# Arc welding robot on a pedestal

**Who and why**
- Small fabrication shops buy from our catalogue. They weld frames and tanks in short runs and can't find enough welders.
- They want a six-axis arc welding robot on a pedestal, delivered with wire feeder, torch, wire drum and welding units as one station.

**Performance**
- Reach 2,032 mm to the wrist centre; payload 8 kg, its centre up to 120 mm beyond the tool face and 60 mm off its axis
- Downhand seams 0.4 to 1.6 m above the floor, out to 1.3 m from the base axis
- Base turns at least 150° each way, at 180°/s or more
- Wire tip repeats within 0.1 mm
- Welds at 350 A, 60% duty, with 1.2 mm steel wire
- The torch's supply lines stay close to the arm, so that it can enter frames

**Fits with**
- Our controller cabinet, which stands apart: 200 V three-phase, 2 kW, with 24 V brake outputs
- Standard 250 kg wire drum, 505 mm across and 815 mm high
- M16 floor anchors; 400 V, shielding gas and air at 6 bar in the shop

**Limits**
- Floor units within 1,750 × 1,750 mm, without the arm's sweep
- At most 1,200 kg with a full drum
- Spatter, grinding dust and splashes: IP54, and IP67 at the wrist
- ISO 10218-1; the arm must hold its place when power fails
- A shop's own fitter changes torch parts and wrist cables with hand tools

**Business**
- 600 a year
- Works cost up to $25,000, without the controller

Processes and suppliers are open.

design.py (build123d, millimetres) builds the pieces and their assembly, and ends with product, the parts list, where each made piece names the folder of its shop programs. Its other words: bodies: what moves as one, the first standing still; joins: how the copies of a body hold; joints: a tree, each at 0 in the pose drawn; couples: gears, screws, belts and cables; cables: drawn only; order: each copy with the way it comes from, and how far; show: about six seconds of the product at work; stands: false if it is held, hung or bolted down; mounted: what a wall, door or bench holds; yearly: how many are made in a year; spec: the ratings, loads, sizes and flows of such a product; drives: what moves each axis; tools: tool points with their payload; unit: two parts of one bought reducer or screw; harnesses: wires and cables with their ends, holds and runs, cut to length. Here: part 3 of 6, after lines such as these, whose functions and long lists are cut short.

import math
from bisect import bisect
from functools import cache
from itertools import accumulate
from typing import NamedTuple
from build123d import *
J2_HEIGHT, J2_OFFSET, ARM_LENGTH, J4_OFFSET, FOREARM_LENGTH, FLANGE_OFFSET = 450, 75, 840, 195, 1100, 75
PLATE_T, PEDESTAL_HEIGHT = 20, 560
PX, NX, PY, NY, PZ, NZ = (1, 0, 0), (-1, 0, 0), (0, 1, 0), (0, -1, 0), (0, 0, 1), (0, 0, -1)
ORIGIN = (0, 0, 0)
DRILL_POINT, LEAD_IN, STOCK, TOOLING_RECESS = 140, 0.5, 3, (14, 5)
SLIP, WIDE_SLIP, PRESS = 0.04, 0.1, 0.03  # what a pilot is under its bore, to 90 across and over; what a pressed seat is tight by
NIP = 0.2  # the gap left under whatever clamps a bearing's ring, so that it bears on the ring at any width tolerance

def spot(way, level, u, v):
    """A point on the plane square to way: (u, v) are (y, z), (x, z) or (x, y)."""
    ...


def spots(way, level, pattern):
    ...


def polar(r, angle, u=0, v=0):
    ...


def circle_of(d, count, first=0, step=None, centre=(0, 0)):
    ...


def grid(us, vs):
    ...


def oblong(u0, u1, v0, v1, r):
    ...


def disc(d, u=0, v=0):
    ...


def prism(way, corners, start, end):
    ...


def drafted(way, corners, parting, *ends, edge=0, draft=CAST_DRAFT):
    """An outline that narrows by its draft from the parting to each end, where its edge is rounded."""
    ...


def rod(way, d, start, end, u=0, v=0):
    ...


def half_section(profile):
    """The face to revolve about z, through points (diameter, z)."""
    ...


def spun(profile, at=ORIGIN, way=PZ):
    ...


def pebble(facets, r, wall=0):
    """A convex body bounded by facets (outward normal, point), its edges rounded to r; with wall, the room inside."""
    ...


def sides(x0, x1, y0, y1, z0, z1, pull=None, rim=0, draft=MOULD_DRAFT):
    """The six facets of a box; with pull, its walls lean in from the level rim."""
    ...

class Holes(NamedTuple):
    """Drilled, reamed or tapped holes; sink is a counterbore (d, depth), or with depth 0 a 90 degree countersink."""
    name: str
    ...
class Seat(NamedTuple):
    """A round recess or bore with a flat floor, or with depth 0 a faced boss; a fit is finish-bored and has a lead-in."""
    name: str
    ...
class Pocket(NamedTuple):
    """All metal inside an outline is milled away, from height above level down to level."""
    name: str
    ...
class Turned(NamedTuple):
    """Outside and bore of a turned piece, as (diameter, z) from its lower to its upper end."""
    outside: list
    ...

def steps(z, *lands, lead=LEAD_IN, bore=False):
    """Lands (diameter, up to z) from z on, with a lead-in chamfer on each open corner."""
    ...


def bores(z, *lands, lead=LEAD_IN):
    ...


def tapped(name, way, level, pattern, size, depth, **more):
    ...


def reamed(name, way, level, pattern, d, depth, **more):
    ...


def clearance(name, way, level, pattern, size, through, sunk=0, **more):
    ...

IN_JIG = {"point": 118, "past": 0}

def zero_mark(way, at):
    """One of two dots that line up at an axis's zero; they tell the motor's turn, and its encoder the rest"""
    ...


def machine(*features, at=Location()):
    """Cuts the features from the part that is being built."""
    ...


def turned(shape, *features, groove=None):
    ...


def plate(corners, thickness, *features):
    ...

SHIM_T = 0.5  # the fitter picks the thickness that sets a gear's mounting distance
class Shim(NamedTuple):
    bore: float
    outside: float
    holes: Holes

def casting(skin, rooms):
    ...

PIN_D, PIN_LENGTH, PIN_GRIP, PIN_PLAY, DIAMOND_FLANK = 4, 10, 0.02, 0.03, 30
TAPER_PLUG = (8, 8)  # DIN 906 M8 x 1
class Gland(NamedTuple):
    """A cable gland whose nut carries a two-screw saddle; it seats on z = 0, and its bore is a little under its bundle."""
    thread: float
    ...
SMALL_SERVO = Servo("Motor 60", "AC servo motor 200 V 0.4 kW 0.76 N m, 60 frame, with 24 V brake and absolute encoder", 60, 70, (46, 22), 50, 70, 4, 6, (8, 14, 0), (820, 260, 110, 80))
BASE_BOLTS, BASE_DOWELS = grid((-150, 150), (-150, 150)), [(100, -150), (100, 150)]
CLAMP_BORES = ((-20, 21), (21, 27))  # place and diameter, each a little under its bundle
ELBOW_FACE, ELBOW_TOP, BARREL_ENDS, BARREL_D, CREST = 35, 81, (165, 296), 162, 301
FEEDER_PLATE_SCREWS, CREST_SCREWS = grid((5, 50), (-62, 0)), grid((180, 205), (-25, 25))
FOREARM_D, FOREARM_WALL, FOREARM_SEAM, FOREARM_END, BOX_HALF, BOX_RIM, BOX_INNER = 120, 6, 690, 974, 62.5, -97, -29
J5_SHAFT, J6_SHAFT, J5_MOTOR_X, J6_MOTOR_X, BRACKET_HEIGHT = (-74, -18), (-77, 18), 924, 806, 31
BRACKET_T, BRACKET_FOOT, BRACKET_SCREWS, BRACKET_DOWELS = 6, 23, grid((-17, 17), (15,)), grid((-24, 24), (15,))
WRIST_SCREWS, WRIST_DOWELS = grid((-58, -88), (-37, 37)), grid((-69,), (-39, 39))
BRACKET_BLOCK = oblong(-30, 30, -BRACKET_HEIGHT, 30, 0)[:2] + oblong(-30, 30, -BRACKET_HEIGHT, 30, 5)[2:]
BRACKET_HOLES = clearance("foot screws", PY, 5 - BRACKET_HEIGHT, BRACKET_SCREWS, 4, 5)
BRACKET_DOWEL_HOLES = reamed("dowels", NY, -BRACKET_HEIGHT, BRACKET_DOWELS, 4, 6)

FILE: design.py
BRACKET_CUTS = [
    Pocket("step", PZ, BRACKET_T, oblong(-45, 45, 5 - BRACKET_HEIGHT, 45, 9), BRACKET_FOOT - BRACKET_T),
    Seat("motor pilot", NZ, ORIGIN, SMALL_SERVO.pilot, BRACKET_T + 0.5, fit=True),
    tapped("motor screws", NZ, 0, SMALL_SERVO.pattern(), 4, BRACKET_T + 1.5),
    BRACKET_HOLES._replace(way=NY, points=spots(NY, -BRACKET_HEIGHT, BRACKET_SCREWS)),
    BRACKET_DOWEL_HOLES,
]


def make_motor_bracket():
    return plate(BRACKET_BLOCK, BRACKET_FOOT, *BRACKET_CUTS)


COUPLING_D, COUPLING_LENGTH, COUPLING_BORE, COUPLING_HUB, COUPLING_AT = 19, 28, SMALL_SERVO.shaft[0], 9, 4
COUPLING_SPAN = COUPLING_AT + COUPLING_LENGTH - COUPLING_HUB  # from a motor's flange to the shaft that it drives
J5_PINION_END, J6_PINION_END = J5_MOTOR_X + COUPLING_SPAN, 950
J6_SHAFT_ENDS = (J6_MOTOR_X + COUPLING_SPAN, J6_PINION_END - COUPLING_LENGTH + 2 * COUPLING_HUB)
DRIVE_SHAFT_LENGTH = J6_SHAFT_ENDS[1] - J6_SHAFT_ENDS[0]
DRIVE_SHAFT = Turned(steps(0, (COUPLING_BORE, DRIVE_SHAFT_LENGTH)))


def make_coupling():
    """A steel bellows between two slit hubs; the head of each clamp screw looks toward +x."""
    hub, far, r = COUPLING_HUB, COUPLING_LENGTH - COUPLING_HUB, COUPLING_D / 2
    folds = [(COUPLING_D - 1 if k % 2 else 13, hub + k) for k in range(far - hub + 1)]
    outside = [*steps(0, (COUPLING_D, hub)), *folds, *steps(far, (COUPLING_D, COUPLING_LENGTH))]
    with BuildPart() as coupling:
        revolve(Turned(outside, bores(0, (COUPLING_BORE, hub), (11, far), (COUPLING_BORE, COUPLING_LENGTH))).section(), Axis.Z)
        for z0, z1 in ((0, hub - 2), (far + 2, COUPLING_LENGTH)):
            middle = (6.3, (z0 + z1) / 2)
            add([prism(PZ, oblong(-0.4, 0.4, 0, r, 0), z0, z1), rod(PX, 4.2, 5, r, *middle)], mode=Mode.SUBTRACT)
            add(rod(PX, 2.5, -1, 1, *middle))
    return coupling.part


def make_j6_drive_shaft():
    return turned(DRIVE_SHAFT)


# ---------------------------------------------------------------- wrist: the origin is the wrist centre; on turned pieces of J5, z is -y
WRIST_D, WRIST_ROOT, WRIST_SIDES = 94, FOREARM_END - FOREARM_LENGTH, (-49, -92.5)
WRIST_ARM = [(WRIST_ROOT - STOCK, -45, 3), (-66, -35, 80), (-20, -40, 8), (-20, 40, 8), (-66, 35, 80), (WRIST_ROOT - STOCK, 45, 3)]
WRIST_PARTING, WRIST_ARM_OUTER = sum(WRIST_SIDES) / 2, -96
J5_RATIO, J6_RATIO, PINION_D, PINION_COLLAR_D, PINION_SHOULDER, PINION_TAIL = 60, 40, 10.6, 18, -40, WRIST_ROOT + 7
NEEDLE_BEARING, THRUST_BEARING, REAR_THRUST_BEARING, PINION_NUT, PINION_SEAL = (12, 18, 12), (12, 26, 5.75), (10, 24, 5.75), (10, 16, 5), (COUPLING_BORE, 16, 5)
SLEEVE_D, SLEEVE_BACK, SLEEVE_FLANGE, GLAND_THREAD = 27, -102, (30.5, 3), (32, 1)
SLEEVE_SEAT, PINION_SHAFTS = SLEEVE_BACK + SLEEVE_FLANGE[1] + SHIM_T, [J5_SHAFT, J6_SHAFT]
J5_BEARING, J5_BEARING_AT, J5_SEAL, J5_RETAINER_D, J5_ROOM, TRANSFER_BEARING, CAP_BEARING = (50, 66, 8), 52.5, (54, 62, 4), 84, 77, (20, 32, 7), (12, 24, 6)
J5_HUB_FACE, J5_BEARING_END, J5_RING_FACE, J6_RING_FACE = 42, J5_BEARING_AT + J5_BEARING[2], 68.5, 82.5
J5_RETAINER_SCREWS, J5_RING_SCREWS, J6_RING_SCREWS, WRIST_BODY_DOWEL = circle_of(75, 6, 0), circle_of(42, 8), circle_of(22, 8), [(-42, 0)]
WRIST_CAP_SCREWS, WRIST_BODY_SCREWS, J6_RETAINER_SCREWS = circle_of(84.5, 6, 0), circle_of(85, 8, 82.5, 28), circle_of(87, 6, 30)


@cache
def wrist_housing_skin():
    return [
        drafted(PY, disc(WRIST_D + 1), WRIST_PARTING, WRIST_SIDES[0] + 2, WRIST_SIDES[1] - 2, edge=2),
        drafted(PY, WRIST_ARM, WRIST_PARTING, WRIST_SIDES[0] - 1, WRIST_ARM_OUTER, edge=2, draft=2),
    ]


@cache
def wrist_housing_rooms():
    return [spun([(0, 45), (57, 45), (57, 65), (J5_ROOM - 5, 65), (J5_ROOM - 4, 100), (0, 100)], ORIGIN, NY)]


GLAND_TAPS = tapped("glands", NX, WRIST_ROOT, PINION_SHAFTS, GLAND_THREAD[0], 20, fine=GLAND_THREAD[1], point=180)
WRIST_HOUSING_MARK = zero_mark(PZ, (0, WRIST_SIDES[0] - 4, WRIST_D / 2))
WRIST_HOUSING_CUTS = [
    Seat("inner face", PY, (0, WRIST_SIDES[0], 0), 104, 0, over=2, hollow=50),
    Seat("retainer recess", PY, (0, WRIST_SIDES[0], 0), J5_RETAINER_D, J5_BEARING_AT + NIP + WRIST_SIDES[0], hollow=50, fit=True),
    Seat("bearing bore", PY, (0, -J5_BEARING_AT - NIP, 0), J5_BEARING[1], J5_BEARING[2] - NIP, hollow=50, fit=True),
    Seat("bearing shoulder", PY, (0, -J5_BEARING_END, 0), 62, 5, hollow=50),
    tapped("retainer screws", PY, -J5_BEARING_AT - NIP, J5_RETAINER_SCREWS, 3, 7),
    Seat("cap face", NY, (0, WRIST_SIDES[1], 0), 98, 0, over=WRIST_SIDES[1] - WRIST_ARM_OUTER, hollow=66),
    Seat("gear room", NY, (0, WRIST_SIDES[1], 0), J5_ROOM, -WRIST_SIDES[1] - 63, hollow=56, fit=True),
    tapped("cap screws", NY, WRIST_SIDES[1], WRIST_CAP_SCREWS, 3, 7),
    Pocket("root face", NX, WRIST_ROOT, oblong(-115, -30, -66, 66, 21), STOCK),
    Holes("pinion ways", NX, spots(PX, WRIST_ROOT, PINION_SHAFTS), PINION_COLLAR_D + 1, 98),
    *[Seat("sleeve's seat", NX, (WRIST_ROOT, *p), GLAND_TAPS.drill[0], SLEEVE_SEAT - WRIST_ROOT, hollow=PINION_COLLAR_D + 1) for p in PINION_SHAFTS],
    *[Seat("sleeve's bore", NX, (SLEEVE_SEAT, *p), SLEEVE_D, PINION_SHOULDER + 1 - SLEEVE_SEAT, hollow=PINION_COLLAR_D + 1, fit=True) for p in PINION_SHAFTS],
    GLAND_TAPS,
    tapped("forearm screws", NX, WRIST_ROOT, WRIST_SCREWS, 5, 11),
    reamed("dowels", NX, WRIST_ROOT, WRIST_DOWELS, 4, 6),
]


def make_wrist_housing():
    with BuildPart() as housing:
        add(casting(wrist_housing_skin(), wrist_housing_rooms()))
        machine(*WRIST_HOUSING_CUTS, WRIST_HOUSING_MARK)
    return housing.part


def make_pinion_shaft(end, tip):
    """A hypoid pinion on its shaft, drawn to its pitch cone; z is the wrist's x"""
    journal, collar = NEEDLE_BEARING[0], PINION_SHOULDER + 2
    with BuildPart() as shaft:
        plain = steps(end - FOREARM_LENGTH, (COUPLING_BORE, PINION_TAIL), (PINION_NUT[0], SLEEVE_BACK + 0.5), (journal, PINION_SHOULDER), (PINION_COLLAR_D, collar), lead=0.3)
        revolve(Turned([*plain, (journal, collar), (journal, tip - 14), (PINION_D, tip - 12), (PINION_D - 1.2, tip)]).section(), Axis.Z)
    return shaft.part


# The gland clamps the sleeve's flange on a shim, which sets the pinion's mounting distance
SLEEVE_END, GLAND_BACK, GLAND_NOSE, PINION_SHIM = PINION_SHOULDER - THRUST_BEARING[2], WRIST_ROOT + 0.5, SLEEVE_BACK - 6, (SLEEVE_D, 30, SHIM_T)
PINION_SLEEVE = Turned(steps(SLEEVE_BACK, (SLEEVE_FLANGE[0], SLEEVE_SEAT - SHIM_T), (SLEEVE_D - SLIP / 2, SLEEVE_END), lead=0.3), bores(SLEEVE_BACK, (NEEDLE_BEARING[1], SLEEVE_END), lead=0.3))
PINION_GLAND = Turned(
    steps(GLAND_BACK, (GLAND_THREAD[0], GLAND_NOSE), (SLEEVE_FLANGE[0] - 0.5, SLEEVE_BACK)),
    bores(GLAND_BACK, (PINION_SEAL[1], GLAND_BACK + PINION_SEAL[2] + 1), (REAR_THRUST_BEARING[1] + 1, SLEEVE_BACK), lead=0.3),
)
GLAND_HOLES = Holes("spanner holes", NZ, spots(PZ, GLAND_BACK, circle_of(24, 2)), 3, 3.5)
J5_RETAINER = Turned(steps(J5_BEARING_AT - 4, (J5_RETAINER_D - SLIP, J5_BEARING_AT), lead=0.3), bores(J5_BEARING_AT - 4, (J5_SEAL[1], J5_BEARING_AT), lead=0.3))
J5_RETAINER_HOLES = clearance("screws", NZ, J5_BEARING_AT - 4, J5_RETAINER_SCREWS, 3, 4, sink=(6.72, 0))
MITRE_ROOM, MITRE_BACK = 76, 39.5
J5_HUB_END, J5_HUB_RIM, J5_HUB_D, J5_RING_PILOT, J5_RING_SPIGOT = J5_BEARING_END - NIP, 47.5, 92, 35, J5_BEARING_END - 2
# A ring of its own locks the transfer bearing in the hub, whatever shim lies under the J5 ring gear
TRANSFER_SHOULDER, LOCK_THREAD, LOCK_THREAD_ENDS, LOCK_RING_ENDS = J5_HUB_FACE + TRANSFER_BEARING[2], (34, 1), (51, 58), (52.5, 57.5)
J5_HUB = Turned(
    steps(J5_HUB_FACE - 2, (MITRE_ROOM - SLIP, J5_HUB_FACE), (J5_HUB_D, J5_HUB_RIM), (J5_SEAL[0], J5_BEARING_AT), (J5_BEARING[0], J5_HUB_END)),
    [
        *bores(J5_HUB_FACE - 2, (29, J5_HUB_FACE)), (TRANSFER_BEARING[1], J5_HUB_FACE), (TRANSFER_BEARING[1], TRANSFER_SHOULDER - NIP - LEAD_IN),
        *[(LOCK_THREAD[0] - LOCK_THREAD[1], z) for z in (TRANSFER_SHOULDER - NIP, LOCK_THREAD_ENDS[0])], (LOCK_THREAD[0], LOCK_THREAD_ENDS[0]), (LOCK_THREAD[0], LOCK_THREAD_ENDS[1] - LEAD_IN),
        (J5_RING_PILOT, LOCK_THREAD_ENDS[1]), (J5_RING_PILOT, J5_HUB_END - LEAD_IN), (J5_RING_PILOT + 2 * LEAD_IN, J5_HUB_END),
    ],
)
J5_HUB_DOWEL, J5_HUB_MARK = reamed("dowel", PZ, J5_HUB_RIM, WRIST_BODY_DOWEL, 4, 6.5), zero_mark(PY, (0, J5_HUB_D / 2, 45))
J5_HUB_CUTS = [tapped("ring screws", PZ, J5_HUB_END, J5_RING_SCREWS, 4, 9), tapped("wrist body screws", PZ, J5_HUB_RIM, WRIST_BODY_SCREWS, 3, 6.5), J5_HUB_DOWEL]
LOCK_RING = Turned(
    steps(TRANSFER_SHOULDER, (TRANSFER_BEARING[1] - 0.2, LOCK_RING_ENDS[0]), (LOCK_THREAD[0], LOCK_RING_ENDS[1]), lead=0.3),
    bores(TRANSFER_SHOULDER, (28.5, TRANSFER_SHOULDER + 1), (24, LOCK_RING_ENDS[1]), lead=0.3),
)
LOCK_RING_HOLES = Holes("spanner holes", PZ, spots(PZ, LOCK_RING_ENDS[1], circle_of(28.5, 4)), 2, 3)
TRANSFER_END, TRANSFER_D, TRANSFER_COLLAR_D, J6_RING_BORE = 39.5, 23, 29, 14
MITRE_SCREWS, MITRE_DOWELS = (circle_of(13, 3, first) for first in (0, 60))
WRIST_CAP_ENDS = (89.5, 99.5)
TRANSFER_SHAFT = Turned(steps(
    TRANSFER_END, (TRANSFER_BEARING[0], TRANSFER_SHOULDER), (TRANSFER_D, J6_RING_FACE - 10), (TRANSFER_COLLAR_D, J6_RING_FACE),
    (J6_RING_BORE - SLIP, WRIST_CAP_ENDS[0]), (CAP_BEARING[0] + PRESS / 3, WRIST_CAP_ENDS[0] + CAP_BEARING[2]), lead=0.3,
))
TRANSFER_SHAFT_CUTS = [
    tapped("ring screws", PZ, J6_RING_FACE, J6_RING_SCREWS, 3, 6),
    tapped("mitre screws", NZ, TRANSFER_END, MITRE_SCREWS, 4, 8.5),
    reamed("mitre dowels", NZ, TRANSFER_END, MITRE_DOWELS, 4, 5),
]
WRIST_CAP = Turned(steps(WRIST_CAP_ENDS[0], (J5_ROOM - SLIP, -WRIST_SIDES[1]), (WRIST_D - 1, WRIST_CAP_ENDS[1])))
WRIST_CAP_HOLES = clearance("screws", PZ, WRIST_CAP_ENDS[1], WRIST_CAP_SCREWS, 3, 7, sunk=3)
WRIST_GREASE = tapped("grease port", PZ, WRIST_CAP_ENDS[1], [(-24, 0)], TAPER_PLUG[0], 12, fine=1)
WRIST_CAP_CUTS = [WRIST_CAP_HOLES, WRIST_GREASE, Seat("bearing bore", NZ, (0, 0, WRIST_CAP_ENDS[0]), CAP_BEARING[1], CAP_BEARING[2] + 0.5, fit=True)]
J5_RING_WEB, J6_RING_WEB = 65, 86
J5_RING_HOLES = clearance("screws", PZ, J5_RING_WEB, J5_RING_SCREWS, 4, 4)
J6_RING_HOLES = clearance("screws", PZ, J6_RING_WEB, J6_RING_SCREWS, 3, 3)
J5_SHIM = Shim(J5_RING_PILOT + 0.3, 54, clearance("screws", PZ, SHIM_T, J5_RING_SCREWS, 4, SHIM_T))
J6_SHIM = Shim(J6_RING_BORE + 0.3, TRANSFER_COLLAR_D, clearance("screws", PZ, SHIM_T, J6_RING_SCREWS, 3, SHIM_T))


def make_pinion_gland():
    return turned(PINION_GLAND, GLAND_HOLES)


def make_pinion_sleeve():
    return turned(PINION_SLEEVE)


def make_j5_retainer():
    return turned(J5_RETAINER, J5_RETAINER_HOLES)


def make_j5_hub():
    return turned(J5_HUB, *J5_HUB_CUTS, J5_HUB_MARK)


def make_transfer_lock_ring():
    return turned(LOCK_RING, LOCK_RING_HOLES)


def make_transfer_shaft():
    return turned(TRANSFER_SHAFT, *TRANSFER_SHAFT_CUTS)


def make_wrist_cap():
    return turned(WRIST_CAP, *WRIST_CAP_CUTS)


def make_j5_ring_gear():
    """A hypoid ring, drawn to its pitch face"""
    bore, spigot, back, hub = TRANSFER_D + 5, J5_RING_PILOT - SLIP, J5_BEARING_END + SHIM_T, J5_SHIM.outside
    with BuildPart() as ring:
        revolve(half_section([(bore, J5_RING_SPIGOT), (spigot, J5_RING_SPIGOT), (spigot, back), (hub, back), (hub, 63.5), (74, 63.5), (74, J5_RING_FACE), (56, J5_RING_FACE), (54, J5_RING_WEB), (bore, J5_RING_WEB)]), Axis.Z)
        machine(J5_RING_HOLES)
    return ring.part


def make_j6_ring_gear():
    """A hypoid ring, drawn to its pitch face"""
    seat = J6_RING_FACE + SHIM_T
    with BuildPart() as ring:
        revolve(half_section([(J6_RING_BORE, seat), (45, seat), (46, J6_RING_FACE), (62, J6_RING_FACE), (62, 88.5), (40, 88.5), (34, J6_RING_WEB), (J6_RING_BORE, J6_RING_WEB)]), Axis.Z)
        machine(J6_RING_HOLES)
    return ring.part


MITRE_MODULE, MITRE_TEETH, MITRE_FACE, MITRE_BACKLASH = 1.5, 48, 7, 0.02  # the backlash of the lapped pair, as its two shims set it


def mitre_gear(hub, first_tooth=0):
    """A mitre gear with its apex at the origin; hub: the rest of its section, from the back round to the front."""
    pitch, s = MITRE_MODULE * MITRE_TEETH / 2, math.sqrt(0.5)
    toe = 1 - MITRE_FACE * s / pitch
    on_back = lambda h, w: Vector(pitch + h * s, w, pitch - h * s)
    half = lambda h: math.pi * MITRE_MODULE / 4 - MITRE_BACKLASH / 4 - 0.34 * h - 0.035 * h * h
    root, tip = -1.25 * MITRE_MODULE, MITRE_MODULE
    ends = []
    for k in (1, toe):
        left, right = ([on_back(h, side * half(h)) * k for h in (root - 0.3, 0, tip)] for side in (-1, 1))
        ends.append(Wire([Edge.make_three_point_arc(*left), Edge.make_line(left[2], right[2]), Edge.make_three_point_arc(*right[::-1]), Edge.make_line(right[0], left[0])]))
    heel = on_back(root, 0)
    with BuildPart() as gear:
        revolve(half_section([(2 * heel.X * (toe - 0.01), heel.Z * (toe - 0.01)), (2 * heel.X * 1.01, heel.Z * 1.01), (2 * heel.X - 3, MITRE_BACK), *hub]), Axis.Z)
        with PolarLocations(0, MITRE_TEETH, first_tooth):
            add(Solid.make_loft(ends, ruled=True))
    return gear.part


J6_BEARING, J6_BEARING_AT, J6_SEAL, FLANGE_BORE = (60, 80, 10), 51, (68, 77, 5), 46
J6_BEARING_END = J6_BEARING_AT + J6_BEARING[2]
WRIST_BODY_INNER, WRIST_BODY_BACK, WRIST_BODY_FRONT = 24, 22.5, J6_BEARING_END + 1.5
TAIL_SEAL, GEAR_ROOM_FLOOR = (50, 58, 4), 29  # it is pressed into the wrist body, and its lip runs on the mitre's hardened, ground tail
# Screws draw each mitre, through its shim, against its bearing's inner ring, and pins back up their grip. Both mitres are centred already,
# so the pins don't centre: three spring pins share the torque on the shaft's small circle, and the flange has one diamond pin
TRANSFER_MITRE_SHIM, FLANGE_MITRE_SHIM, MITRE_FRONT, MITRE_WEB = (TRANSFER_BEARING[0], TRANSFER_D, SHIM_T), (J6_BEARING[0], 65, SHIM_T), 32.8, 34.3
TRANSFER_MITRE_HOLES = clearance("screws", NZ, MITRE_WEB, MITRE_SCREWS, 4, TRANSFER_END - MITRE_WEB)
FLANGE_BACK, FLANGE_PATTERN = J6_BEARING_AT + 4, circle_of(54, 8)
FLANGE_PIN = FLANGE_PATTERN[1]
FLANGE_SCREWS = [p for p in FLANGE_PATTERN if p != FLANGE_PIN]
FLANGE_MITRE_TAPS = tapped("flange screws", PZ, FLANGE_BACK - NIP, FLANGE_SCREWS, 3, 9.5)


def make_transfer_mitre():
    back, floor, pilot = J5_HUB_FACE - SHIM_T, TRANSFER_END - NIP, TRANSFER_BEARING[0]
    with BuildPart() as gear:
        add(mitre_gear([(TRANSFER_D + 3, MITRE_BACK), (TRANSFER_D + 3, back), (pilot, back), (pilot, floor), (0, floor), (0, MITRE_WEB), (22, MITRE_WEB), (24, MITRE_FRONT), (54, MITRE_FRONT)]))
        machine(TRANSFER_MITRE_HOLES, reamed("dowels", NZ, MITRE_WEB, MITRE_DOWELS, 4, TRANSFER_END - MITRE_WEB))
    return gear.part


def make_flange_mitre():
    """Its spigot enters the bearing from behind, and its tail seals the cable way from the gears."""
    (seat, hub, _), back, spigot, end = FLANGE_MITRE_SHIM, J6_BEARING_AT - SHIM_T, FLANGE_BACK - NIP, WRIST_BODY_BACK + 1
    bore = [(FLANGE_BORE, spigot), (FLANGE_BORE, end + 0.3), (FLANGE_BORE + 0.6, end)]
    tail = [(TAIL_SEAL[0] - 1.4, end), (TAIL_SEAL[0], end + 2), (TAIL_SEAL[0], 31.8)]
    with BuildPart() as gear:
        add(mitre_gear([(hub, MITRE_BACK), (hub, back), (seat, back), (seat, spigot - LEAD_IN), (seat - 1, spigot), *bore, *tail], 180 / MITRE_TEETH))
        machine(FLANGE_MITRE_TAPS, reamed("pin", PZ, spigot, [FLANGE_PIN], PIN_D, 5.5))
    return gear.part


@cache
def wrist_body_skin():
    ring, cheek = rod(PX, WRIST_D, WRIST_BODY_BACK, WRIST_BODY_FRONT + 1), rod(PY, WRIST_D - 1, -J5_HUB_FACE - 1, -WRIST_BODY_INNER)
    gusset = prism(PZ, [(20, -30, 0), (20, -40, 0), (52, -40, 6), (52, -8, 0), (30, -8, 0)], -33, 33)
    return [ring.fillet(1.5, ring.edges().sort_by(Axis.X)[:1]), cheek, gusset]


@cache
def wrist_body_rooms():
    """The floor of the J5 room rises in a ring between the mitre's teeth and its screws, as a wall for the tail's seal."""
    floor = GEAR_ROOM_FLOOR
    return [
        spun([(0, 10), (50, 10), (50, floor + 1), (74, floor + 1), (74, 120), (0, 120)], ORIGIN, PX),
        spun([(0, floor), (26, floor), (30, floor + 2), (57, floor + 2), (62, floor), (73, floor), (73, 120), (0, 120)], ORIGIN, NY),
    ]


WRIST_BODY_HOLES = clearance("hub screws", PY, -WRIST_BODY_INNER, WRIST_BODY_SCREWS, 3, J5_HUB_FACE - WRIST_BODY_INNER, sunk=3)
WRIST_BODY_DOWEL_HOLE = reamed("dowel", NY, -J5_HUB_FACE, WRIST_BODY_DOWEL, J5_HUB_DOWEL.d, 6)
WRIST_BODY_CUTS = [
    Seat("hub face", NY, (0, -J5_HUB_FACE, 0), WRIST_D, 0, over=6, hollow=44),
    Seat("J5 pilot", NY, (0, -J5_HUB_FACE, 0), MITRE_ROOM, 10, hollow=68, fit=True),
    Seat("retainer face", PX, (WRIST_BODY_FRONT, 0, 0), 104, 0, over=1, hollow=68),
    Seat("bearing bore", PX, (WRIST_BODY_FRONT, 0, 0), J6_BEARING[1], WRIST_BODY_FRONT - J6_BEARING_AT, hollow=68, fit=True),
    Seat("gear room", PX, (J6_BEARING_AT, 0, 0), MITRE_ROOM - 0.5, J6_BEARING_AT - GEAR_ROOM_FLOOR, hollow=46),
    Seat("seal bore", PX, (GEAR_ROOM_FLOOR, 0, 0), *TAIL_SEAL[1:], hollow=46, fit=True),
    Seat("mitre's tail", PX, (GEAR_ROOM_FLOOR - TAIL_SEAL[2], 0, 0), TAIL_SEAL[0] + 2, 4, hollow=46),
    tapped("retainer screws", PX, WRIST_BODY_FRONT, J6_RETAINER_SCREWS, 3, 7.5),
    WRIST_BODY_HOLES,
    WRIST_BODY_DOWEL_HOLE,
]
WRIST_OUTLET = tapped("grease outlet", PY, WRIST_D / 2, [(43, 0)], TAPER_PLUG[0], 12, fine=1, over=2, **IN_JIG)
WRIST_LINER_SCREWS = circle_of(83, 2, -65, 130)
WRIST_LINER_TAPS = tapped("liner screws", NX, WRIST_BODY_BACK, WRIST_LINER_SCREWS, 3, 8, **IN_JIG)


def make_wrist_body():
    with BuildPart() as wrist:
        add(casting(wrist_body_skin(), wrist_body_rooms()))
        machine(*WRIST_BODY_CUTS, WRIST_OUTLET, WRIST_LINER_TAPS)
    return wrist.part


TOOL_SCREWS, TOOL_DOWEL = circle_of(59, 8, 22.5), [polar(29.5, 45)]
TOOL_FLANGE = Turned(
    steps(FLANGE_BACK, (J6_BEARING[0] + PRESS / 2, J6_BEARING_END), (FLANGE_MITRE_SHIM[1], J6_BEARING_END + 1), (J6_SEAL[0], FLANGE_OFFSET), lead=0.3),
    bores(FLANGE_BACK, (FLANGE_BORE, FLANGE_OFFSET), lead=0.3),
)
FLANGE_HOLES, FLANGE_PIN_HOLE = clearance("mitre screws", PZ, FLANGE_OFFSET, FLANGE_SCREWS, 3, FLANGE_OFFSET - FLANGE_BACK, sunk=3.5), reamed("mitre pin", NZ, FLANGE_BACK, [FLANGE_PIN], PIN_D, PIN_LENGTH / 2)
TOOL_FLANGE_CUTS = [FLANGE_HOLES, FLANGE_PIN_HOLE, tapped("tool screws", PZ, FLANGE_OFFSET, TOOL_SCREWS, 4, 8), reamed("tool dowel", PZ, FLANGE_OFFSET, TOOL_DOWEL, 4, 6)]
J6_RETAINER_FACE = J6_BEARING_END + 8
J6_RETAINER = Turned(
    steps(J6_BEARING_END, (J6_BEARING[1] - SLIP, WRIST_BODY_FRONT + NIP), (WRIST_D + 1, J6_RETAINER_FACE), lead=0.3),
    bores(J6_BEARING_END, (74, J6_RETAINER_FACE - J6_SEAL[2]), (J6_SEAL[1], J6_RETAINER_FACE), lead=0.3),
)
J6_RETAINER_HOLES = clearance("screws", PZ, J6_RETAINER_FACE, J6_RETAINER_SCREWS, 3, 8, sunk=3)
J6_RETAINER_MARK, FLANGE_MARK = zero_mark(PZ, (44.5, 0, J6_RETAINER_FACE)), zero_mark(PX, (J6_SEAL[0] / 2, 0, J6_RETAINER_FACE + 1.5))


def make_tool_flange():
    return turned(TOOL_FLANGE, *TOOL_FLANGE_CUTS, FLANGE_MARK)


def make_j6_retainer():
    return turned(J6_RETAINER, J6_RETAINER_HOLES, J6_RETAINER_MARK)

# ---------------------------------------------------------------- torch: z runs out from the wrist centre
MOUNT_D, MOUNT_ENDS, MOUNT_SPIGOT, MOUNT_SCREWS_AT, MOUNT_FLOOR, MOUNT_BORE = 84, (86, 240), 75, 94, 205, 38
TORCH_ADAPTER = Turned(steps(FLANGE_OFFSET - 3, (MOUNT_D, MOUNT_ENDS[0]), (MOUNT_SPIGOT - SLIP, 101)), bores(FLANGE_OFFSET - 3, (J6_SEAL[0] + SLIP, FLANGE_OFFSET), (46, 101)))
TORCH_ADAPTER_HOLES = clearance("flange screws", PZ, 101, TOOL_SCREWS, 4, 26, sunk=16)
AROUND = (PX, PY, NX, NY)
TORCH_ADAPTER_TAPS = [tapped("mount screw", way, sum(way) * MOUNT_SPIGOT / 2, [(0, MOUNT_SCREWS_AT)], 4, 9) for way in AROUND]
TORCH_ADAPTER_DOWEL = reamed("dowel", NZ, FLANGE_OFFSET, TOOL_DOWEL, 4, 7)
TORCH_MOUNT = Turned(
    [(MOUNT_D - 1, MOUNT_ENDS[0]), (MOUNT_D, MOUNT_ENDS[0] + 0.5), (MOUNT_D, 118), (80, 122), (76, 165), (48, 232), (46, MOUNT_ENDS[1])],
    [(MOUNT_SPIGOT + 1, MOUNT_ENDS[0]), (MOUNT_SPIGOT, MOUNT_ENDS[0] + 0.5), (MOUNT_SPIGOT, 103), (68, 163), (53, MOUNT_FLOOR), *bores(MOUNT_FLOOR, (MOUNT_BORE, MOUNT_ENDS[1]), lead=0.3)],
)
TORCH_MOUNT_HOLES = [clearance("mount screw", way, sum(way) * MOUNT_D / 2, [(0, MOUNT_SCREWS_AT)], 4, 5, sink=(8.96, 0)) for way in AROUND]
# A lock nut clamps the holder to the mount between the insulator's flange and a washer of the same laminate.
# Dowels clock holder to insulator and insulator to mount; they stand apart, so that none carries current
HOLDER_BACK, HOLDER_SHOULDER, HOLDER_END, HOLDER_D, HOLDER_WAY, HOLDER_THREAD = 177, 195, 264, 48, 8, (32, 1.5, MOUNT_ENDS[1])
INSULATOR = Turned(steps(HOLDER_SHOULDER, (52, MOUNT_FLOOR), (MOUNT_BORE - SLIP, MOUNT_ENDS[1] - 0.5), lead=0.3), bores(HOLDER_SHOULDER, (HOLDER_THREAD[0] + SLIP, MOUNT_ENDS[1] - 0.5), lead=0.3))
WASHER_FACE, HOLDER_NUT = MOUNT_ENDS[1] + 4, (HOLDER_THREAD[0], 36, 5)
TORCH_WASHER = Turned(steps(MOUNT_ENDS[1], (46, WASHER_FACE), lead=0.3), bores(MOUNT_ENDS[1], (HOLDER_THREAD[0] + WIDE_SLIP, WASHER_FACE), lead=0.3))
HOLDER_DOWELS, MOUNT_DOWEL = reamed("holder dowels", NZ, HOLDER_SHOULDER, circle_of(40, 2, 60, 150), 4, 4.5), reamed("insulator dowel", NZ, MOUNT_FLOOR, circle_of(44.5, 1, 315), 4, 4.5, **IN_JIG)
INSULATOR_DOWELS = [HOLDER_DOWELS, HOLDER_DOWELS._replace(name="mount dowel", way=PZ, points=MOUNT_DOWEL.points)]
NECK_D, NECK_BEND_START, NECK_RADIUS, NECK_BEND, NECK_TAIL = 20, 596, 90, 33, 42
SPATTER_SLEEVE_D, SPATTER_SLEEVE_START = 24, 440
NECK_SPIGOT, SOCKET_FLOOR, COLLAR_D, COLLAR_FACE, NECK_CORD, NECK_GROOVE = 12, 250, 30, 273, 1, (10.5, 253.5, 254.9)
NECK_HOLDER = Turned(steps(HOLDER_BACK, (HOLDER_D, HOLDER_SHOULDER), (HOLDER_THREAD[0], HOLDER_END), lead=1), [(HOLDER_WAY, HOLDER_BACK), (HOLDER_WAY, HOLDER_END)])
NECK_SOCKET = Seat("neck socket", PZ, (0, 0, HOLDER_END), NECK_SPIGOT, HOLDER_END - SOCKET_FLOOR, fit=True)
NECK_PINS = reamed("neck pins", PZ, HOLDER_END, circle_of(22, 2, 15, 150), PIN_D, 5.5)  # a round and a diamond pin place the neck, one way round only; its spigot just seals
# The water passes through the holder, up one side of the neck to a gallery under the nozzle, and down the other
WATER_WAY, WATER_R, CHANNEL_R, GALLERY = 4.2, 10.5, 6.5, (10, 17)
WATER_PORTS = grid((0,), (-WATER_R, WATER_R))
PORT_CORD, PORT_RECESS, WATER_O_RING, GAS_O_RING = 1.5, 1.15, 6, 9.5
CABLE_HEAD_SCREWS, CABLE_HEAD_BACK, LINER, LINER_START = circle_of(38, 3), HOLDER_BACK - 42, (2, 4.5), HOLDER_BACK - 10
CABLE_HEAD_HOLES = clearance("screws", NZ, CABLE_HEAD_BACK, CABLE_HEAD_SCREWS, 4, HOLDER_BACK - CABLE_HEAD_BACK)
# The cable head is a rotary union, so J6 puts no twist into the torch cable. The wrist's liner stands still inside mitre and flange:
# its bell mouth leads the cable in, and two slots in its end hold the ears of the union's spindle
UNION_D, UNION_ENDS, UNION_EARS = 27, (CABLE_HEAD_BACK - 18, HOLDER_BACK - 12), (10, CABLE_HEAD_BACK - 15, CABLE_HEAD_BACK - 7)  # the ears' width, from, to
UNION_ANGLE, UNION_SLOT = -45, oblong(-32, 32, -UNION_EARS[0] / 2 - 0.2, UNION_EARS[0] / 2 + 0.2, 4.5)
WRIST_LINER_D, WRIST_LINER_BORE, WRIST_LINER_BACK = FLANGE_BORE - 1, 41, WRIST_BODY_BACK - 4
BELL_MOUTH = [(WRIST_LINER_BORE + wider, WRIST_LINER_BACK + z) for wider, z in ((12, 0), (3.6, 1.8), (0, 6))]
WRIST_LINER = Turned(steps(WRIST_LINER_BACK, (WRIST_D - 1, WRIST_BODY_BACK), (WRIST_LINER_D, UNION_EARS[2])), [*BELL_MOUTH, *bores(WRIST_LINER_BACK, (WRIST_LINER_BORE, UNION_EARS[2]))[2:]])
WRIST_LINER_HOLES = clearance("screws", NZ, WRIST_LINER_BACK, WRIST_LINER_SCREWS, 3, WRIST_BODY_BACK - WRIST_LINER_BACK, sink=(6.72, 0))
WRIST_LINER_CUTS = [
    WRIST_LINER_HOLES,
    Pocket("flat", NZ, WRIST_BODY_BACK + 0.5, oblong(-56, 0.5 - WRIST_BODY_INNER, -52, 52, 8.5), WRIST_BODY_BACK - WRIST_LINER_BACK + 0.5),
    Pocket("slots", PZ, UNION_EARS[1] - 1.5, [(*polar(v, UNION_ANGLE + 90, *polar(u, UNION_ANGLE)), r) for u, v, r in UNION_SLOT], UNION_EARS[2] - UNION_EARS[1] + 1.5),
]
NECK_HOLDER_CUTS = [
    *[Holes("water ways", way, spots(PZ, z, WATER_PORTS), WATER_WAY, (HOLDER_END - HOLDER_BACK) / 2 + 1) for way, z in ((NZ, HOLDER_BACK), (PZ, HOLDER_END))],
    tapped("cable head screws", NZ, HOLDER_BACK, CABLE_HEAD_SCREWS, 4, 9.5),
    reamed("insulator dowels", NZ, HOLDER_BACK, [p[:2] for p in HOLDER_DOWELS.points], HOLDER_DOWELS.d, HOLDER_SHOULDER - HOLDER_BACK + 1),
    NECK_SOCKET,
    NECK_PINS,
]
NUT_D, NUT_FLATS, NUT_ENDS, NUT_THREAD = 41, 38, (250, 277), (251, 267)
NECK_NUT = Turned(
    steps(NUT_ENDS[0], (NUT_D, NUT_ENDS[1]), lead=1),
    [(HOLDER_THREAD[0] + 2, NUT_ENDS[0]), *[(HOLDER_THREAD[0], z) for z in NUT_THREAD], *[(HOLDER_THREAD[0] - HOLDER_THREAD[1], z) for z in (NUT_THREAD[1], COLLAR_FACE)], (26, COLLAR_FACE), (26, NUT_ENDS[1])],
)
NECK_NUT_FLATS = [Pocket("flat", way, sum(way) * NUT_FLATS / 2, oblong(-22, 22, NUT_ENDS[0] - 6, NUT_ENDS[1] + 6, 5.5), 2) for way in (PX, NX)]
BOOT_END, BOOT_BORE, BOOT_GRIP = 296, 42, 0.97  # it is moulded under size, and stretched on
NECK_BOOT = Turned(
    [(45, WASHER_FACE), (45, NUT_ENDS[1] + 1), (26, BOOT_END)],
    [(BOOT_BORE, WASHER_FACE), (BOOT_BORE, NUT_ENDS[0]), *[(BOOT_GRIP * NUT_D, z) for z in NUT_ENDS], *[(BOOT_GRIP * NECK_D, z) for z in (BOOT_END - 3, BOOT_END)]],
)
NECK_HEAD_D, NECK_FACE, TIP_FACE, SEAT_ENDS, NOZZLE_THREAD, NOZZLE_START, NOZZLE_LENGTH = 19, 32, 54, (5, 19), (22, 1), 7, 71  # from the neck's end
STUB_THREAD, STUB_ENDS, TIP_HOLDER_D, NOZZLE_D = (12, 1), (NECK_FACE - 10, NECK_FACE - 2), 16, 25
TIP_HOLDER = Turned(steps(STUB_ENDS[0], (STUB_THREAD[0], NECK_FACE), (TIP_HOLDER_D, TIP_FACE)))
TIP_HOLDER_TAP, GAS_WAY = tapped("contact tip", PZ, TIP_FACE, [(0, 0)], 8, 13, sink=(8.5, 2)), Holes("gas way", NZ, [(0, 0, STUB_ENDS[0])], HOLDER_WAY, 17)
GAS_PORTS = [Holes("gas ports", way, [spot(way, TIP_HOLDER_D / 2, 0, NECK_FACE + 4)], 2.5, TIP_HOLDER_D + 1) for way in (PX, PY)]
TIP_HOLDER_FLATS = [Pocket("flat", way, sum(way) * 7, oblong(-13, 13, TIP_FACE - 11, TIP_FACE - 3, 3.5), 1) for way in (PX, NX)]
TIP_THREAD, TIP_END, WIRE_D = (TIP_FACE - 10, TIP_FACE - 2), TIP_FACE + 21, 1.2
CONTACT_TIP = Turned(
    [(6.5, TIP_THREAD[0]), (8, TIP_THREAD[0] + 0.75), (8, TIP_FACE), (10, TIP_FACE), (10, TIP_END - 9), (5, TIP_END)],
    [(3, TIP_THREAD[0]), (WIRE_D + 0.2, TIP_THREAD[0] + 0.8), (WIRE_D + 0.2, TIP_END)],
)
TIP_FLATS = [Pocket("flat", way, sum(way) * 4, oblong(-10, 10, TIP_FACE + 4, TIP_FACE + 11, 3.5), 1) for way in (PX, NX)]
NOZZLE_BORE = NOZZLE_THREAD[0] - NOZZLE_THREAD[1]
NOZZLE = Turned(
    [(NOZZLE_D - 0.6, 0), (NOZZLE_D, 0.3), (NOZZLE_D, 47), (19, NOZZLE_LENGTH)],
    [(NOZZLE_THREAD[0] + 1, 0), (NOZZLE_THREAD[0], 0.5), (NOZZLE_THREAD[0], 14), (NOZZLE_BORE, 14), (NOZZLE_BORE, 47), (16, NOZZLE_LENGTH)],
)


def make_torch_adapter():
    return turned(TORCH_ADAPTER, TORCH_ADAPTER_HOLES, TORCH_ADAPTER_DOWEL, *TORCH_ADAPTER_TAPS)


def make_torch_mount():
    return turned(TORCH_MOUNT, *TORCH_MOUNT_HOLES, MOUNT_DOWEL)


def make_torch_insulator():
    return turned(INSULATOR, *INSULATOR_DOWELS)


def make_torch_washer():
    return turned(TORCH_WASHER)


def make_neck_holder():
    return turned(NECK_HOLDER, *NECK_HOLDER_CUTS)


def make_neck_nut():
    return turned(NECK_NUT, *NECK_NUT_FLATS)


NECK_END = Pos(NECK_RADIUS, 0, NECK_BEND_START) * Rot(0, NECK_BEND, 0) * Pos(-NECK_RADIUS, 0, NECK_TAIL)


def bent_tube(bore, outside, start, tail):
    with BuildPart() as tube:
        with BuildLine(Plane.XZ):
            straight = Line((0, start), (0, NECK_BEND_START))
            bend = JernArc(straight @ 1, (0, 1), NECK_RADIUS, -NECK_BEND)
            Line(bend @ 1, bend @ 1 + (bend % 1) * tail)
        with BuildSketch(Plane.XY.offset(start)):
            Circle(outside / 2)
            if bore:
                Circle(bore / 2, mode=Mode.SUBTRACT)
        sweep()
    return tube.part


def port_recesses(mean, pattern, z0, z1):
    return [rod(PZ, mean + PORT_CORD, z0, z1, *p) for p in pattern]


def make_torch_neck():
    """Its brazed inner tube, water tubes and jacket are drawn as one body with their passages"""
    (root, z0, z1), tube_start, spigot = NECK_GROOVE, COLLAR_FACE - 1, NECK_SPIGOT - WIDE_SLIP
    jacket, gas_way = bent_tube(0, NECK_D, tube_start, NECK_TAIL + SEAT_ENDS[0]), bent_tube(0, HOLDER_WAY, SOCKET_FLOOR, NECK_TAIL + NECK_FACE)
    channel = bent_tube(0, WATER_WAY, tube_start - 1, NECK_TAIL + GALLERY[0] + 1)
    gallery = Turned(*[[(2 * CHANNEL_R + side * (WATER_WAY + 0.1), z) for z in GALLERY] for side in (1, -1)])
    with BuildPart() as neck:
        revolve(Turned([*steps(SOCKET_FLOOR + 1, (spigot, HOLDER_END), lead=1)[:2], (spigot, z0), (root, z0), (root, z1), (spigot, z1), (spigot, HOLDER_END), *steps(HOLDER_END, (COLLAR_D, COLLAR_FACE), lead=0.3)]).section(), Axis.Z)
        add([jacket, NECK_END * rod(PZ, NECK_HEAD_D, 0, NECK_FACE)])
        add([gas_way, NECK_END * rod(PZ, STUB_THREAD[0], STUB_ENDS[0] - 2, NECK_FACE), NECK_END * rod(PZ, STUB_THREAD[0] + 0.5, STUB_ENDS[1], NECK_FACE)], mode=Mode.SUBTRACT)
        add(NECK_END * Solid.revolve(gallery.section(), 360, Axis.Z), mode=Mode.SUBTRACT)
        for side in (-1, 1):
            half = WATER_WAY / 2 + 0.05
            crossing = oblong(-half, half, *sorted((side * (CHANNEL_R - half), side * (WATER_R + half))), half)
            add([Pos(0, side * CHANNEL_R) * channel, prism(PZ, crossing, tube_start - 5, tube_start), rod(PZ, WATER_WAY, HOLDER_END, tube_start - 1, 0, side * WATER_R)], mode=Mode.SUBTRACT)
        add(port_recesses(WATER_O_RING, WATER_PORTS, HOLDER_END, HOLDER_END + PORT_RECESS), mode=Mode.SUBTRACT)
        machine(NECK_PINS._replace(way=NZ))
    return neck.part


def make_spatter_sleeve():
    return bent_tube(NECK_D, SPATTER_SLEEVE_D, SPATTER_SLEEVE_START, NECK_TAIL + SEAT_ENDS[0])


def make_neck_liner():
    return bent_tube(*LINER, LINER_START, NECK_TAIL + TIP_THREAD[0])


def make_neck_boot():
    return turned(NECK_BOOT)


def make_wrist_liner():
    return turned(WRIST_LINER, *WRIST_LINER_CUTS)


def union_spindle(play=0):
    (z0, z1), d, collar = UNION_ENDS, UNION_D + play, (CABLE_HEAD_BACK + 4 - play, CABLE_HEAD_BACK + 10 + play)
    return Turned([(d, z0), (d, collar[0]), *[(d + 3, z) for z in collar], (d, collar[1]), (d, z1 + play)])


def make_cable_spindle():
    width, z0, z1 = UNION_EARS
    with BuildPart() as spindle:
        revolve(union_spindle().section(), Axis.Z)
        add(prism(PX, oblong(-width / 2, width / 2, z0, z1, 2), -WRIST_LINER_D / 2, WRIST_LINER_D / 2))
    return spindle.part


def make_cable_head():
    """The union's housing hands current, water, gas and the liner to the neck holder; its contact bands, seals and galleries are left out"""
    face = (HOLDER_BACK - PORT_RECESS, HOLDER_BACK)
    with BuildPart() as head:
        revolve(Turned(steps(CABLE_HEAD_BACK, (HOLDER_D, HOLDER_BACK))).section(), Axis.Z)
        revolve(union_spindle(SLIP).section(), Axis.Z, mode=Mode.SUBTRACT)
        add([rod(PZ, HOLDER_WAY, HOLDER_BACK - 4, HOLDER_BACK), rod(PZ, LINER[1], LINER_START, HOLDER_BACK)], mode=Mode.SUBTRACT)
        add([rod(PZ, WATER_WAY, HOLDER_BACK - 6, HOLDER_BACK, *p) for p in WATER_PORTS], mode=Mode.SUBTRACT)
        add(port_recesses(GAS_O_RING, [(0, 0)], *face) + port_recesses(WATER_O_RING, WATER_PORTS, *face), mode=Mode.SUBTRACT)
        machine(CABLE_HEAD_HOLES)
    return head.part


def make_tip_holder():
    return turned(TIP_HOLDER, TIP_HOLDER_TAP, GAS_WAY, *GAS_PORTS, *TIP_HOLDER_FLATS)


def make_contact_tip():
    return turned(CONTACT_TIP, *TIP_FLATS)


def make_nozzle():
    return turned(NOZZLE)


def make_nozzle_seat():
    """It is bonded on the neck's cooled head, and insulates the nozzle from it."""
    outside = steps(SEAT_ENDS[0], (NOZZLE_D, NOZZLE_START), (NOZZLE_THREAD[0], SEAT_ENDS[1]), (NOZZLE_BORE - 0.2, NECK_FACE), lead=0.3)
    return turned(Turned(outside, [(NECK_HEAD_D, SEAT_ENDS[0]), (NECK_HEAD_D, NECK_FACE)]))


# ---------------------------------------------------------------- feeder, junction box and valve, in the elbow's frame
FEEDER_PLATE, FEEDER_PLATE_T, FEEDER_PLATE_Z = oblong(-172, 64, -122, 12, 8), 8, ELBOW_TOP + 3
FEEDER_X, FEEDER_Y, FEEDER_Z = (-128, 86), (-124, 8), (124, 298)
FEEDER_RAILS, FEEDER_SCREWS = (-108, -2), (-116, -88)
FEEDER_PLATE_HOLES = clearance("elbow screws", PZ, FEEDER_PLATE_T, FEEDER_PLATE_SCREWS, 8, FEEDER_PLATE_T)
FEEDER_HOLES = clearance("feeder screws", NZ, 0, grid(FEEDER_SCREWS, FEEDER_RAILS), 6, FEEDER_PLATE_T)
FEEDER_TAPS = tapped("feet", NZ, FEEDER_Z[0], grid(FEEDER_SCREWS, FEEDER_RAILS), 6, 12)
RAIL, RAIL_HEIGHT = oblong(-132, 34, -13, 13, 4), FEEDER_Z[0] - FEEDER_PLATE_Z - FEEDER_PLATE_T
RAIL_CUTS = [clearance("screws", PZ, RAIL_HEIGHT, grid(FEEDER_SCREWS, (0,)), 6, RAIL_HEIGHT), Seat("room for a screw head", NZ, (FEEDER_PLATE_SCREWS[0][0], 2, 0), 16, 9)]
FEED_ROLL, FEED_ROLLS = (39, 14), grid((-58, 4), (J4_OFFSET - 20, J4_OFFSET + 20))
DOOR_FACE, WINDOW, DOOR_KNOB = 22, oblong(-88, 34, 188, 256, 4), (-26, 178)
KEY_PANEL, FEEDER_KEYS = oblong(42, 70, 188, 256, 3), grid((56,), (202, 222, 242))
POWER_LINES = ["power 1", "power 2", "power 3"]  # each welding cable has a terminal of its own
FEEDER_PORTS = {**dict(zip(POWER_LINES, grid((-16, -41, -66), (150,)))), "control": (-60, 245), "sense": (-100, 262), "feed": (-95, 205), "return": (-95, 170)}
FEEDER_GAS = (66, 137)
# An angle under the plate's rear edge carries the dress's clamp, DIN 3015-1 group 4, which takes the J3 loop's pull off the feeder
DRESS_BRACKET, DRESS_BRACKET_AT, DRESS_BRACKET_GAUGE = (50, 6, 60), (-192, -45), 32  # leg, wall, length; its corner; from there to its holes
DRESS_CLAMP, DRESS_CLAMP_SCREWS = (59, 21, 30), (-20, 20)  # length, half height, width
DRESS_BRACKET_TAPS = [tapped(name, way, 0, grid((DRESS_BRACKET_GAUGE,), DRESS_CLAMP_SCREWS), 6, DRESS_BRACKET[1] + 2) for name, way in (("plate screws", NY), ("clamp screws", NX))]
DRESS_BRACKET_HOLES = clearance("bracket screws", PZ, FEEDER_PLATE_T, [(DRESS_BRACKET_AT[0] + x, DRESS_BRACKET_AT[1] + z) for x, _, z in DRESS_BRACKET_TAPS[0].points], 6, FEEDER_PLATE_T)
DRESS_CLAMP_HOLES = clearance("screws", PY, DRESS_CLAMP[1], grid(DRESS_CLAMP_SCREWS, (0,)), 6, DRESS_CLAMP[1])


def make_feeder_plate():
    return plate(FEEDER_PLATE, FEEDER_PLATE_T, FEEDER_PLATE_HOLES, FEEDER_HOLES, DRESS_BRACKET_HOLES)


def make_dress_bracket():
    leg, wall, length = DRESS_BRACKET
    with BuildPart() as bracket:
        with BuildSketch():
            Rectangle(leg, wall, align=Align.MIN)
            Rectangle(wall, leg, align=Align.MIN)
        extrude(amount=length / 2, both=True)
        machine(*DRESS_BRACKET_TAPS)
    return bracket.part


def make_dress_clamp_half():
    length, high, width = DRESS_CLAMP
    with BuildPart() as half:
        add(prism(PY, oblong(-length / 2, length / 2, -width / 2, width / 2, 4), 0, high))
        revolve(Turned(bores(-width / 2, (CLAMP_BORES[1][1], width / 2), lead=1.5)).section(), Axis.Z, mode=Mode.SUBTRACT)
        machine(DRESS_CLAMP_HOLES)
    return half.part


def make_feeder_rail():
    return plate(RAIL, RAIL_HEIGHT, *RAIL_CUTS)


def make_feeder_case():
    with BuildPart() as case:
        add(pebble(sides(*FEEDER_X, *FEEDER_Y, *FEEDER_Z), 3))
        add(prism(PY, oblong(-112, 70, 153, 284, 6), -FEED_ROLL[1] / 2, FEEDER_Y[1]), mode=Mode.SUBTRACT)  # the roll chamber
        add(prism(PY, oblong(-100, 50, 240, 252, 3), -8, 6))  # pressure arm
        add([prism(PY, oblong(*ends, J4_OFFSET - 4, J4_OFFSET + 4, 0), -8, 4) for ends in ((-113, -80), (-36, -18), (26, 71))])  # wire guides
        add(rod(PX, 36, FEEDER_X[1], FEEDER_X[1] + 14, 0, J4_OFFSET) & prism(PX, oblong(-30, 30, 150, 250, 0), 80, 110))  # socket of the power pin
        add(rod(PX, 14, FEEDER_X[0] - 14, FEEDER_X[0] + 4, -2, J4_OFFSET))
        add([rod(PX, 22 if port in (*POWER_LINES, "control") else 13, FEEDER_X[0] - 16, FEEDER_X[0], *at) for port, at in FEEDER_PORTS.items()])
        add(rod(PY, 13, FEEDER_Y[1], DOOR_FACE, *FEEDER_GAS))
        machine(FEEDER_TAPS)
    return case.part


def make_feeder_door():
    with BuildPart() as door:
        add(prism(PX, [(FEEDER_Y[1], 150, 0), (DOOR_FACE, 150, 2), (DOOR_FACE, FEEDER_Z[1] + 4, 5), (-45, FEEDER_Z[1] + 4, 0), (-45, FEEDER_Z[1], 0), (FEEDER_Y[1], FEEDER_Z[1], 0)], *FEEDER_X))
        add(prism(PY, oblong(-122, 80, 155, 292, 3), FEEDER_Y[1], DOOR_FACE - 2), mode=Mode.SUBTRACT)
        add([prism(PY, WINDOW, 0, DOOR_FACE), prism(PY, KEY_PANEL, DOOR_FACE - 1, DOOR_FACE)], mode=Mode.SUBTRACT)
        add([rod(PY, 12, DOOR_FACE - 1, DOOR_FACE + 0.5, *p) for p in FEEDER_KEYS])
    return door.part


def make_feeder_window():
    with BuildPart() as pane:
        add(prism(PY, WINDOW, DOOR_FACE - 2, DOOR_FACE))
    return pane.part


def make_feed_roll():
    d, width = FEED_ROLL
    return turned(Turned([(d, 0), (d, width / 2 - 1), (d - 1, width / 2), (d, width / 2 + 1), (d, width), (20, width), (18, width + 8)]))


def make_feeder_knob():
    return turned(Turned(steps(0, (12, 4), (21, 13), lead=1.5)))


HOSE_CLIP_HEIGHT = 5


def make_hose_clip():
    with BuildPart() as clip:
        add(prism(PZ, oblong(-8, 8, -8, 8, 2), 0, 1.5))
        add(rod(PX, 9, -4, 4, 0, HOSE_CLIP_HEIGHT))
        add(rod(PX, 5.8, -4, 4, 0, HOSE_CLIP_HEIGHT), mode=Mode.SUBTRACT)
    return clip.part


VALVE_PLATE, VALVE_PLATE_T = oblong(108, 278, -66, 90, 6), 5
JUNCTION, VALVE = (115, 268, -60, 38, 98), (238, 66)
VALVE_PLATE_HOLES = clearance("crest screws", PZ, VALVE_PLATE_T, CREST_SCREWS, 6, VALVE_PLATE_T, sink=(13.44, 0))
JUNCTION_SCREWS, VALVE_SCREWS = grid((126, 256), (-50, 28)), grid((VALVE[0] - 20, VALVE[0] + 20), (VALVE[1] + 8,))
VALVE_HOLES, VALVE_TAPS = clearance("valve screws", NZ, 0, VALVE_SCREWS, 4, VALVE_PLATE_T), tapped("feet", NZ, 0, VALVE_SCREWS, 4, 9)
JUNCTION_HOLES = clearance("screws", PZ, JUNCTION[4], JUNCTION_SCREWS, 4, JUNCTION[4], sunk=JUNCTION[4] - 5)
JUNCTION_TAPS = tapped("box screws", PZ, VALVE_PLATE_T, JUNCTION_SCREWS, 4, VALVE_PLATE_T + 2)


def make_valve_plate():
    return plate(VALVE_PLATE, VALVE_PLATE_T, VALVE_PLATE_HOLES, VALVE_HOLES, JUNCTION_TAPS)


def make_junction_box():
    x0, x1, y0, y1, high = JUNCTION
    with BuildPart() as box:
        add(prism(PZ, oblong(x0, x1, y0, y1, 7), 0, high - 20))
        add(drafted(PZ, oblong(x0 - 1, x1 + 1, y0 - 1, y1 + 1, 8), high - 20, high, edge=3))  # its lid
        add([rod(PX, 24, x0 - 18, x0, y, 42) for y in (12, -32)] + [rod(PX, 16, x1, x1 + 14, 12, 42)])  # glands
        machine(JUNCTION_HOLES)
    return box.part


def make_valve_body():
    x, y = VALVE
    with BuildPart() as valve:
        add(prism(PZ, oblong(x - 32, x + 32, y - 18, y + 18, 3), 0, 26))
        add([rod(PX, 13, x + s * 32, x + s * 46, y, 13) for s in (-1, 1)])
        machine(VALVE_TAPS)
    return valve.part


def make_valve_coil():
    x, y = VALVE
    with BuildPart() as coil:
        add(prism(PZ, oblong(x - 24, x + 24, y - 17, y + 17, 6), 26, 78))
        add(rod(PZ, 18, 78, 86, x, y))
    return coil.part


def make_valve_plug():
    x, y = VALVE
    with BuildPart() as plug:
        add(prism(PX, oblong(y - 14, y + 14, 36, 68, 4), x - 58, x - 24))
        add(rod(PX, 16, x - 72, x - 58, y, 52))
    return plug.part


# ---------------------------------------------------------------- plate, pedestal and duct
PLATE = oblong(-332, 1085, -285, 1260, 8)
PEDESTAL, PEDESTAL_WALL, PEDESTAL_CORNER, PEDESTAL_FOOT, PEDESTAL_FOOT_T, PEDESTAL_TOP_T = 350, 8, 12, 450, 20, 24.5
PEDESTAL_BOLTS = grid((-202, 202), (-202, 202))
COLUMN_LENGTH = PEDESTAL_HEIGHT - PEDESTAL_FOOT_T - PEDESTAL_TOP_T
POST, POST_TUBE, POST_HEIGHT, POST_PLATE_T = (-215, 1080), (60, 4), 565, 10
POST_FOOT, POST_SCREWS = oblong(-80, 80, -80, 80, 10), grid((-60, 60), (-60, 60))
POST_HEAD, CLEANER_SCREWS = oblong(-128, 72, -118, 150, 8), grid((-15, 45), (-85, 85))
ANCHOR_HOLES = clearance("anchor bolts", PZ, PLATE_T, grid((-297, 265), (-55, 45, 145)), 16, PLATE_T)
PLATE_EARTH = (280, 20)  # masked from paint
DRUM, DRUM_SCREWS = (756, 22), circle_of(582, 4, 45)
PLATE_TAPS = [
    tapped("earth screw", PZ, PLATE_T, [PLATE_EARTH], 5, 11),
    tapped("pedestal bolts", PZ, PLATE_T, PEDESTAL_BOLTS, 16, PLATE_T + 4),
    tapped("post screws", PZ, PLATE_T, [(POST[0] + u, POST[1] + v) for u, v in POST_SCREWS], 10, PLATE_T + 3),
    tapped("drum ring screws", PZ, PLATE_T, [(DRUM[0] + u, DRUM[1] + v) for u, v in DRUM_SCREWS], 8, 12, point=118),
]
FOOT_OUTLINE = oblong(-PEDESTAL_FOOT / 2, PEDESTAL_FOOT / 2, -PEDESTAL_FOOT / 2, PEDESTAL_FOOT / 2, 14)
PEDESTAL_OUTLINE = oblong(-PEDESTAL / 2, PEDESTAL / 2, -PEDESTAL / 2, PEDESTAL / 2, PEDESTAL_CORNER)
PEDESTAL_VENT, POST_VENT = disc(200), disc(20)
MOTOR_WELL = oblong(-150, 50, -75, 75, 12)  # the J1 motor is lowered into it to be changed
# The welding dress enters low in the column's back and rises on the J1 axis, so that its twist spreads over the pedestal's height
DRESS_GLAND, DRESS_NUT, DRESS_INLET_HEIGHT = Gland(40, 15, 46, 48, CLAMP_BORES[1][1]), (40, 46, 5), 45
DRESS_INLET = Holes("dress inlet", PX, [(PEDESTAL / 2, 0, DRESS_INLET_HEIGHT)], DRESS_GLAND.thread + 1, PEDESTAL_WALL + 1)
PEDESTAL_FOOT_HOLES = clearance("bolts", PZ, PEDESTAL_FOOT_T, PEDESTAL_BOLTS, 16, PEDESTAL_FOOT_T)
PEDESTAL_TOP_CUTS = [tapped("base bolts", PZ, PEDESTAL_TOP_T, BASE_BOLTS, 16, PEDESTAL_TOP_T + 4), reamed("dowels", PZ, PEDESTAL_TOP_T, BASE_DOWELS, 10, PEDESTAL_TOP_T + 1)]
POST_FOOT_HOLES = clearance("screws", PZ, POST_PLATE_T, POST_SCREWS, 10, POST_PLATE_T)
POST_HEAD_HOLES = clearance("screws", NZ, 0, CLEANER_SCREWS, 10, POST_PLATE_T)


def make_station_plate():
    return plate(PLATE, PLATE_T, ANCHOR_HOLES, *PLATE_TAPS)


def make_pedestal_foot():
    return plate(FOOT_OUTLINE, PEDESTAL_FOOT_T, PEDESTAL_FOOT_HOLES, Pocket("vent", PZ, 0, PEDESTAL_VENT, PEDESTAL_FOOT_T))


def make_pedestal_top():
    return plate(PEDESTAL_OUTLINE, PEDESTAL_TOP_T, *PEDESTAL_TOP_CUTS, Pocket("motor well", PZ, 0, MOTOR_WELL, PEDESTAL_TOP_T))
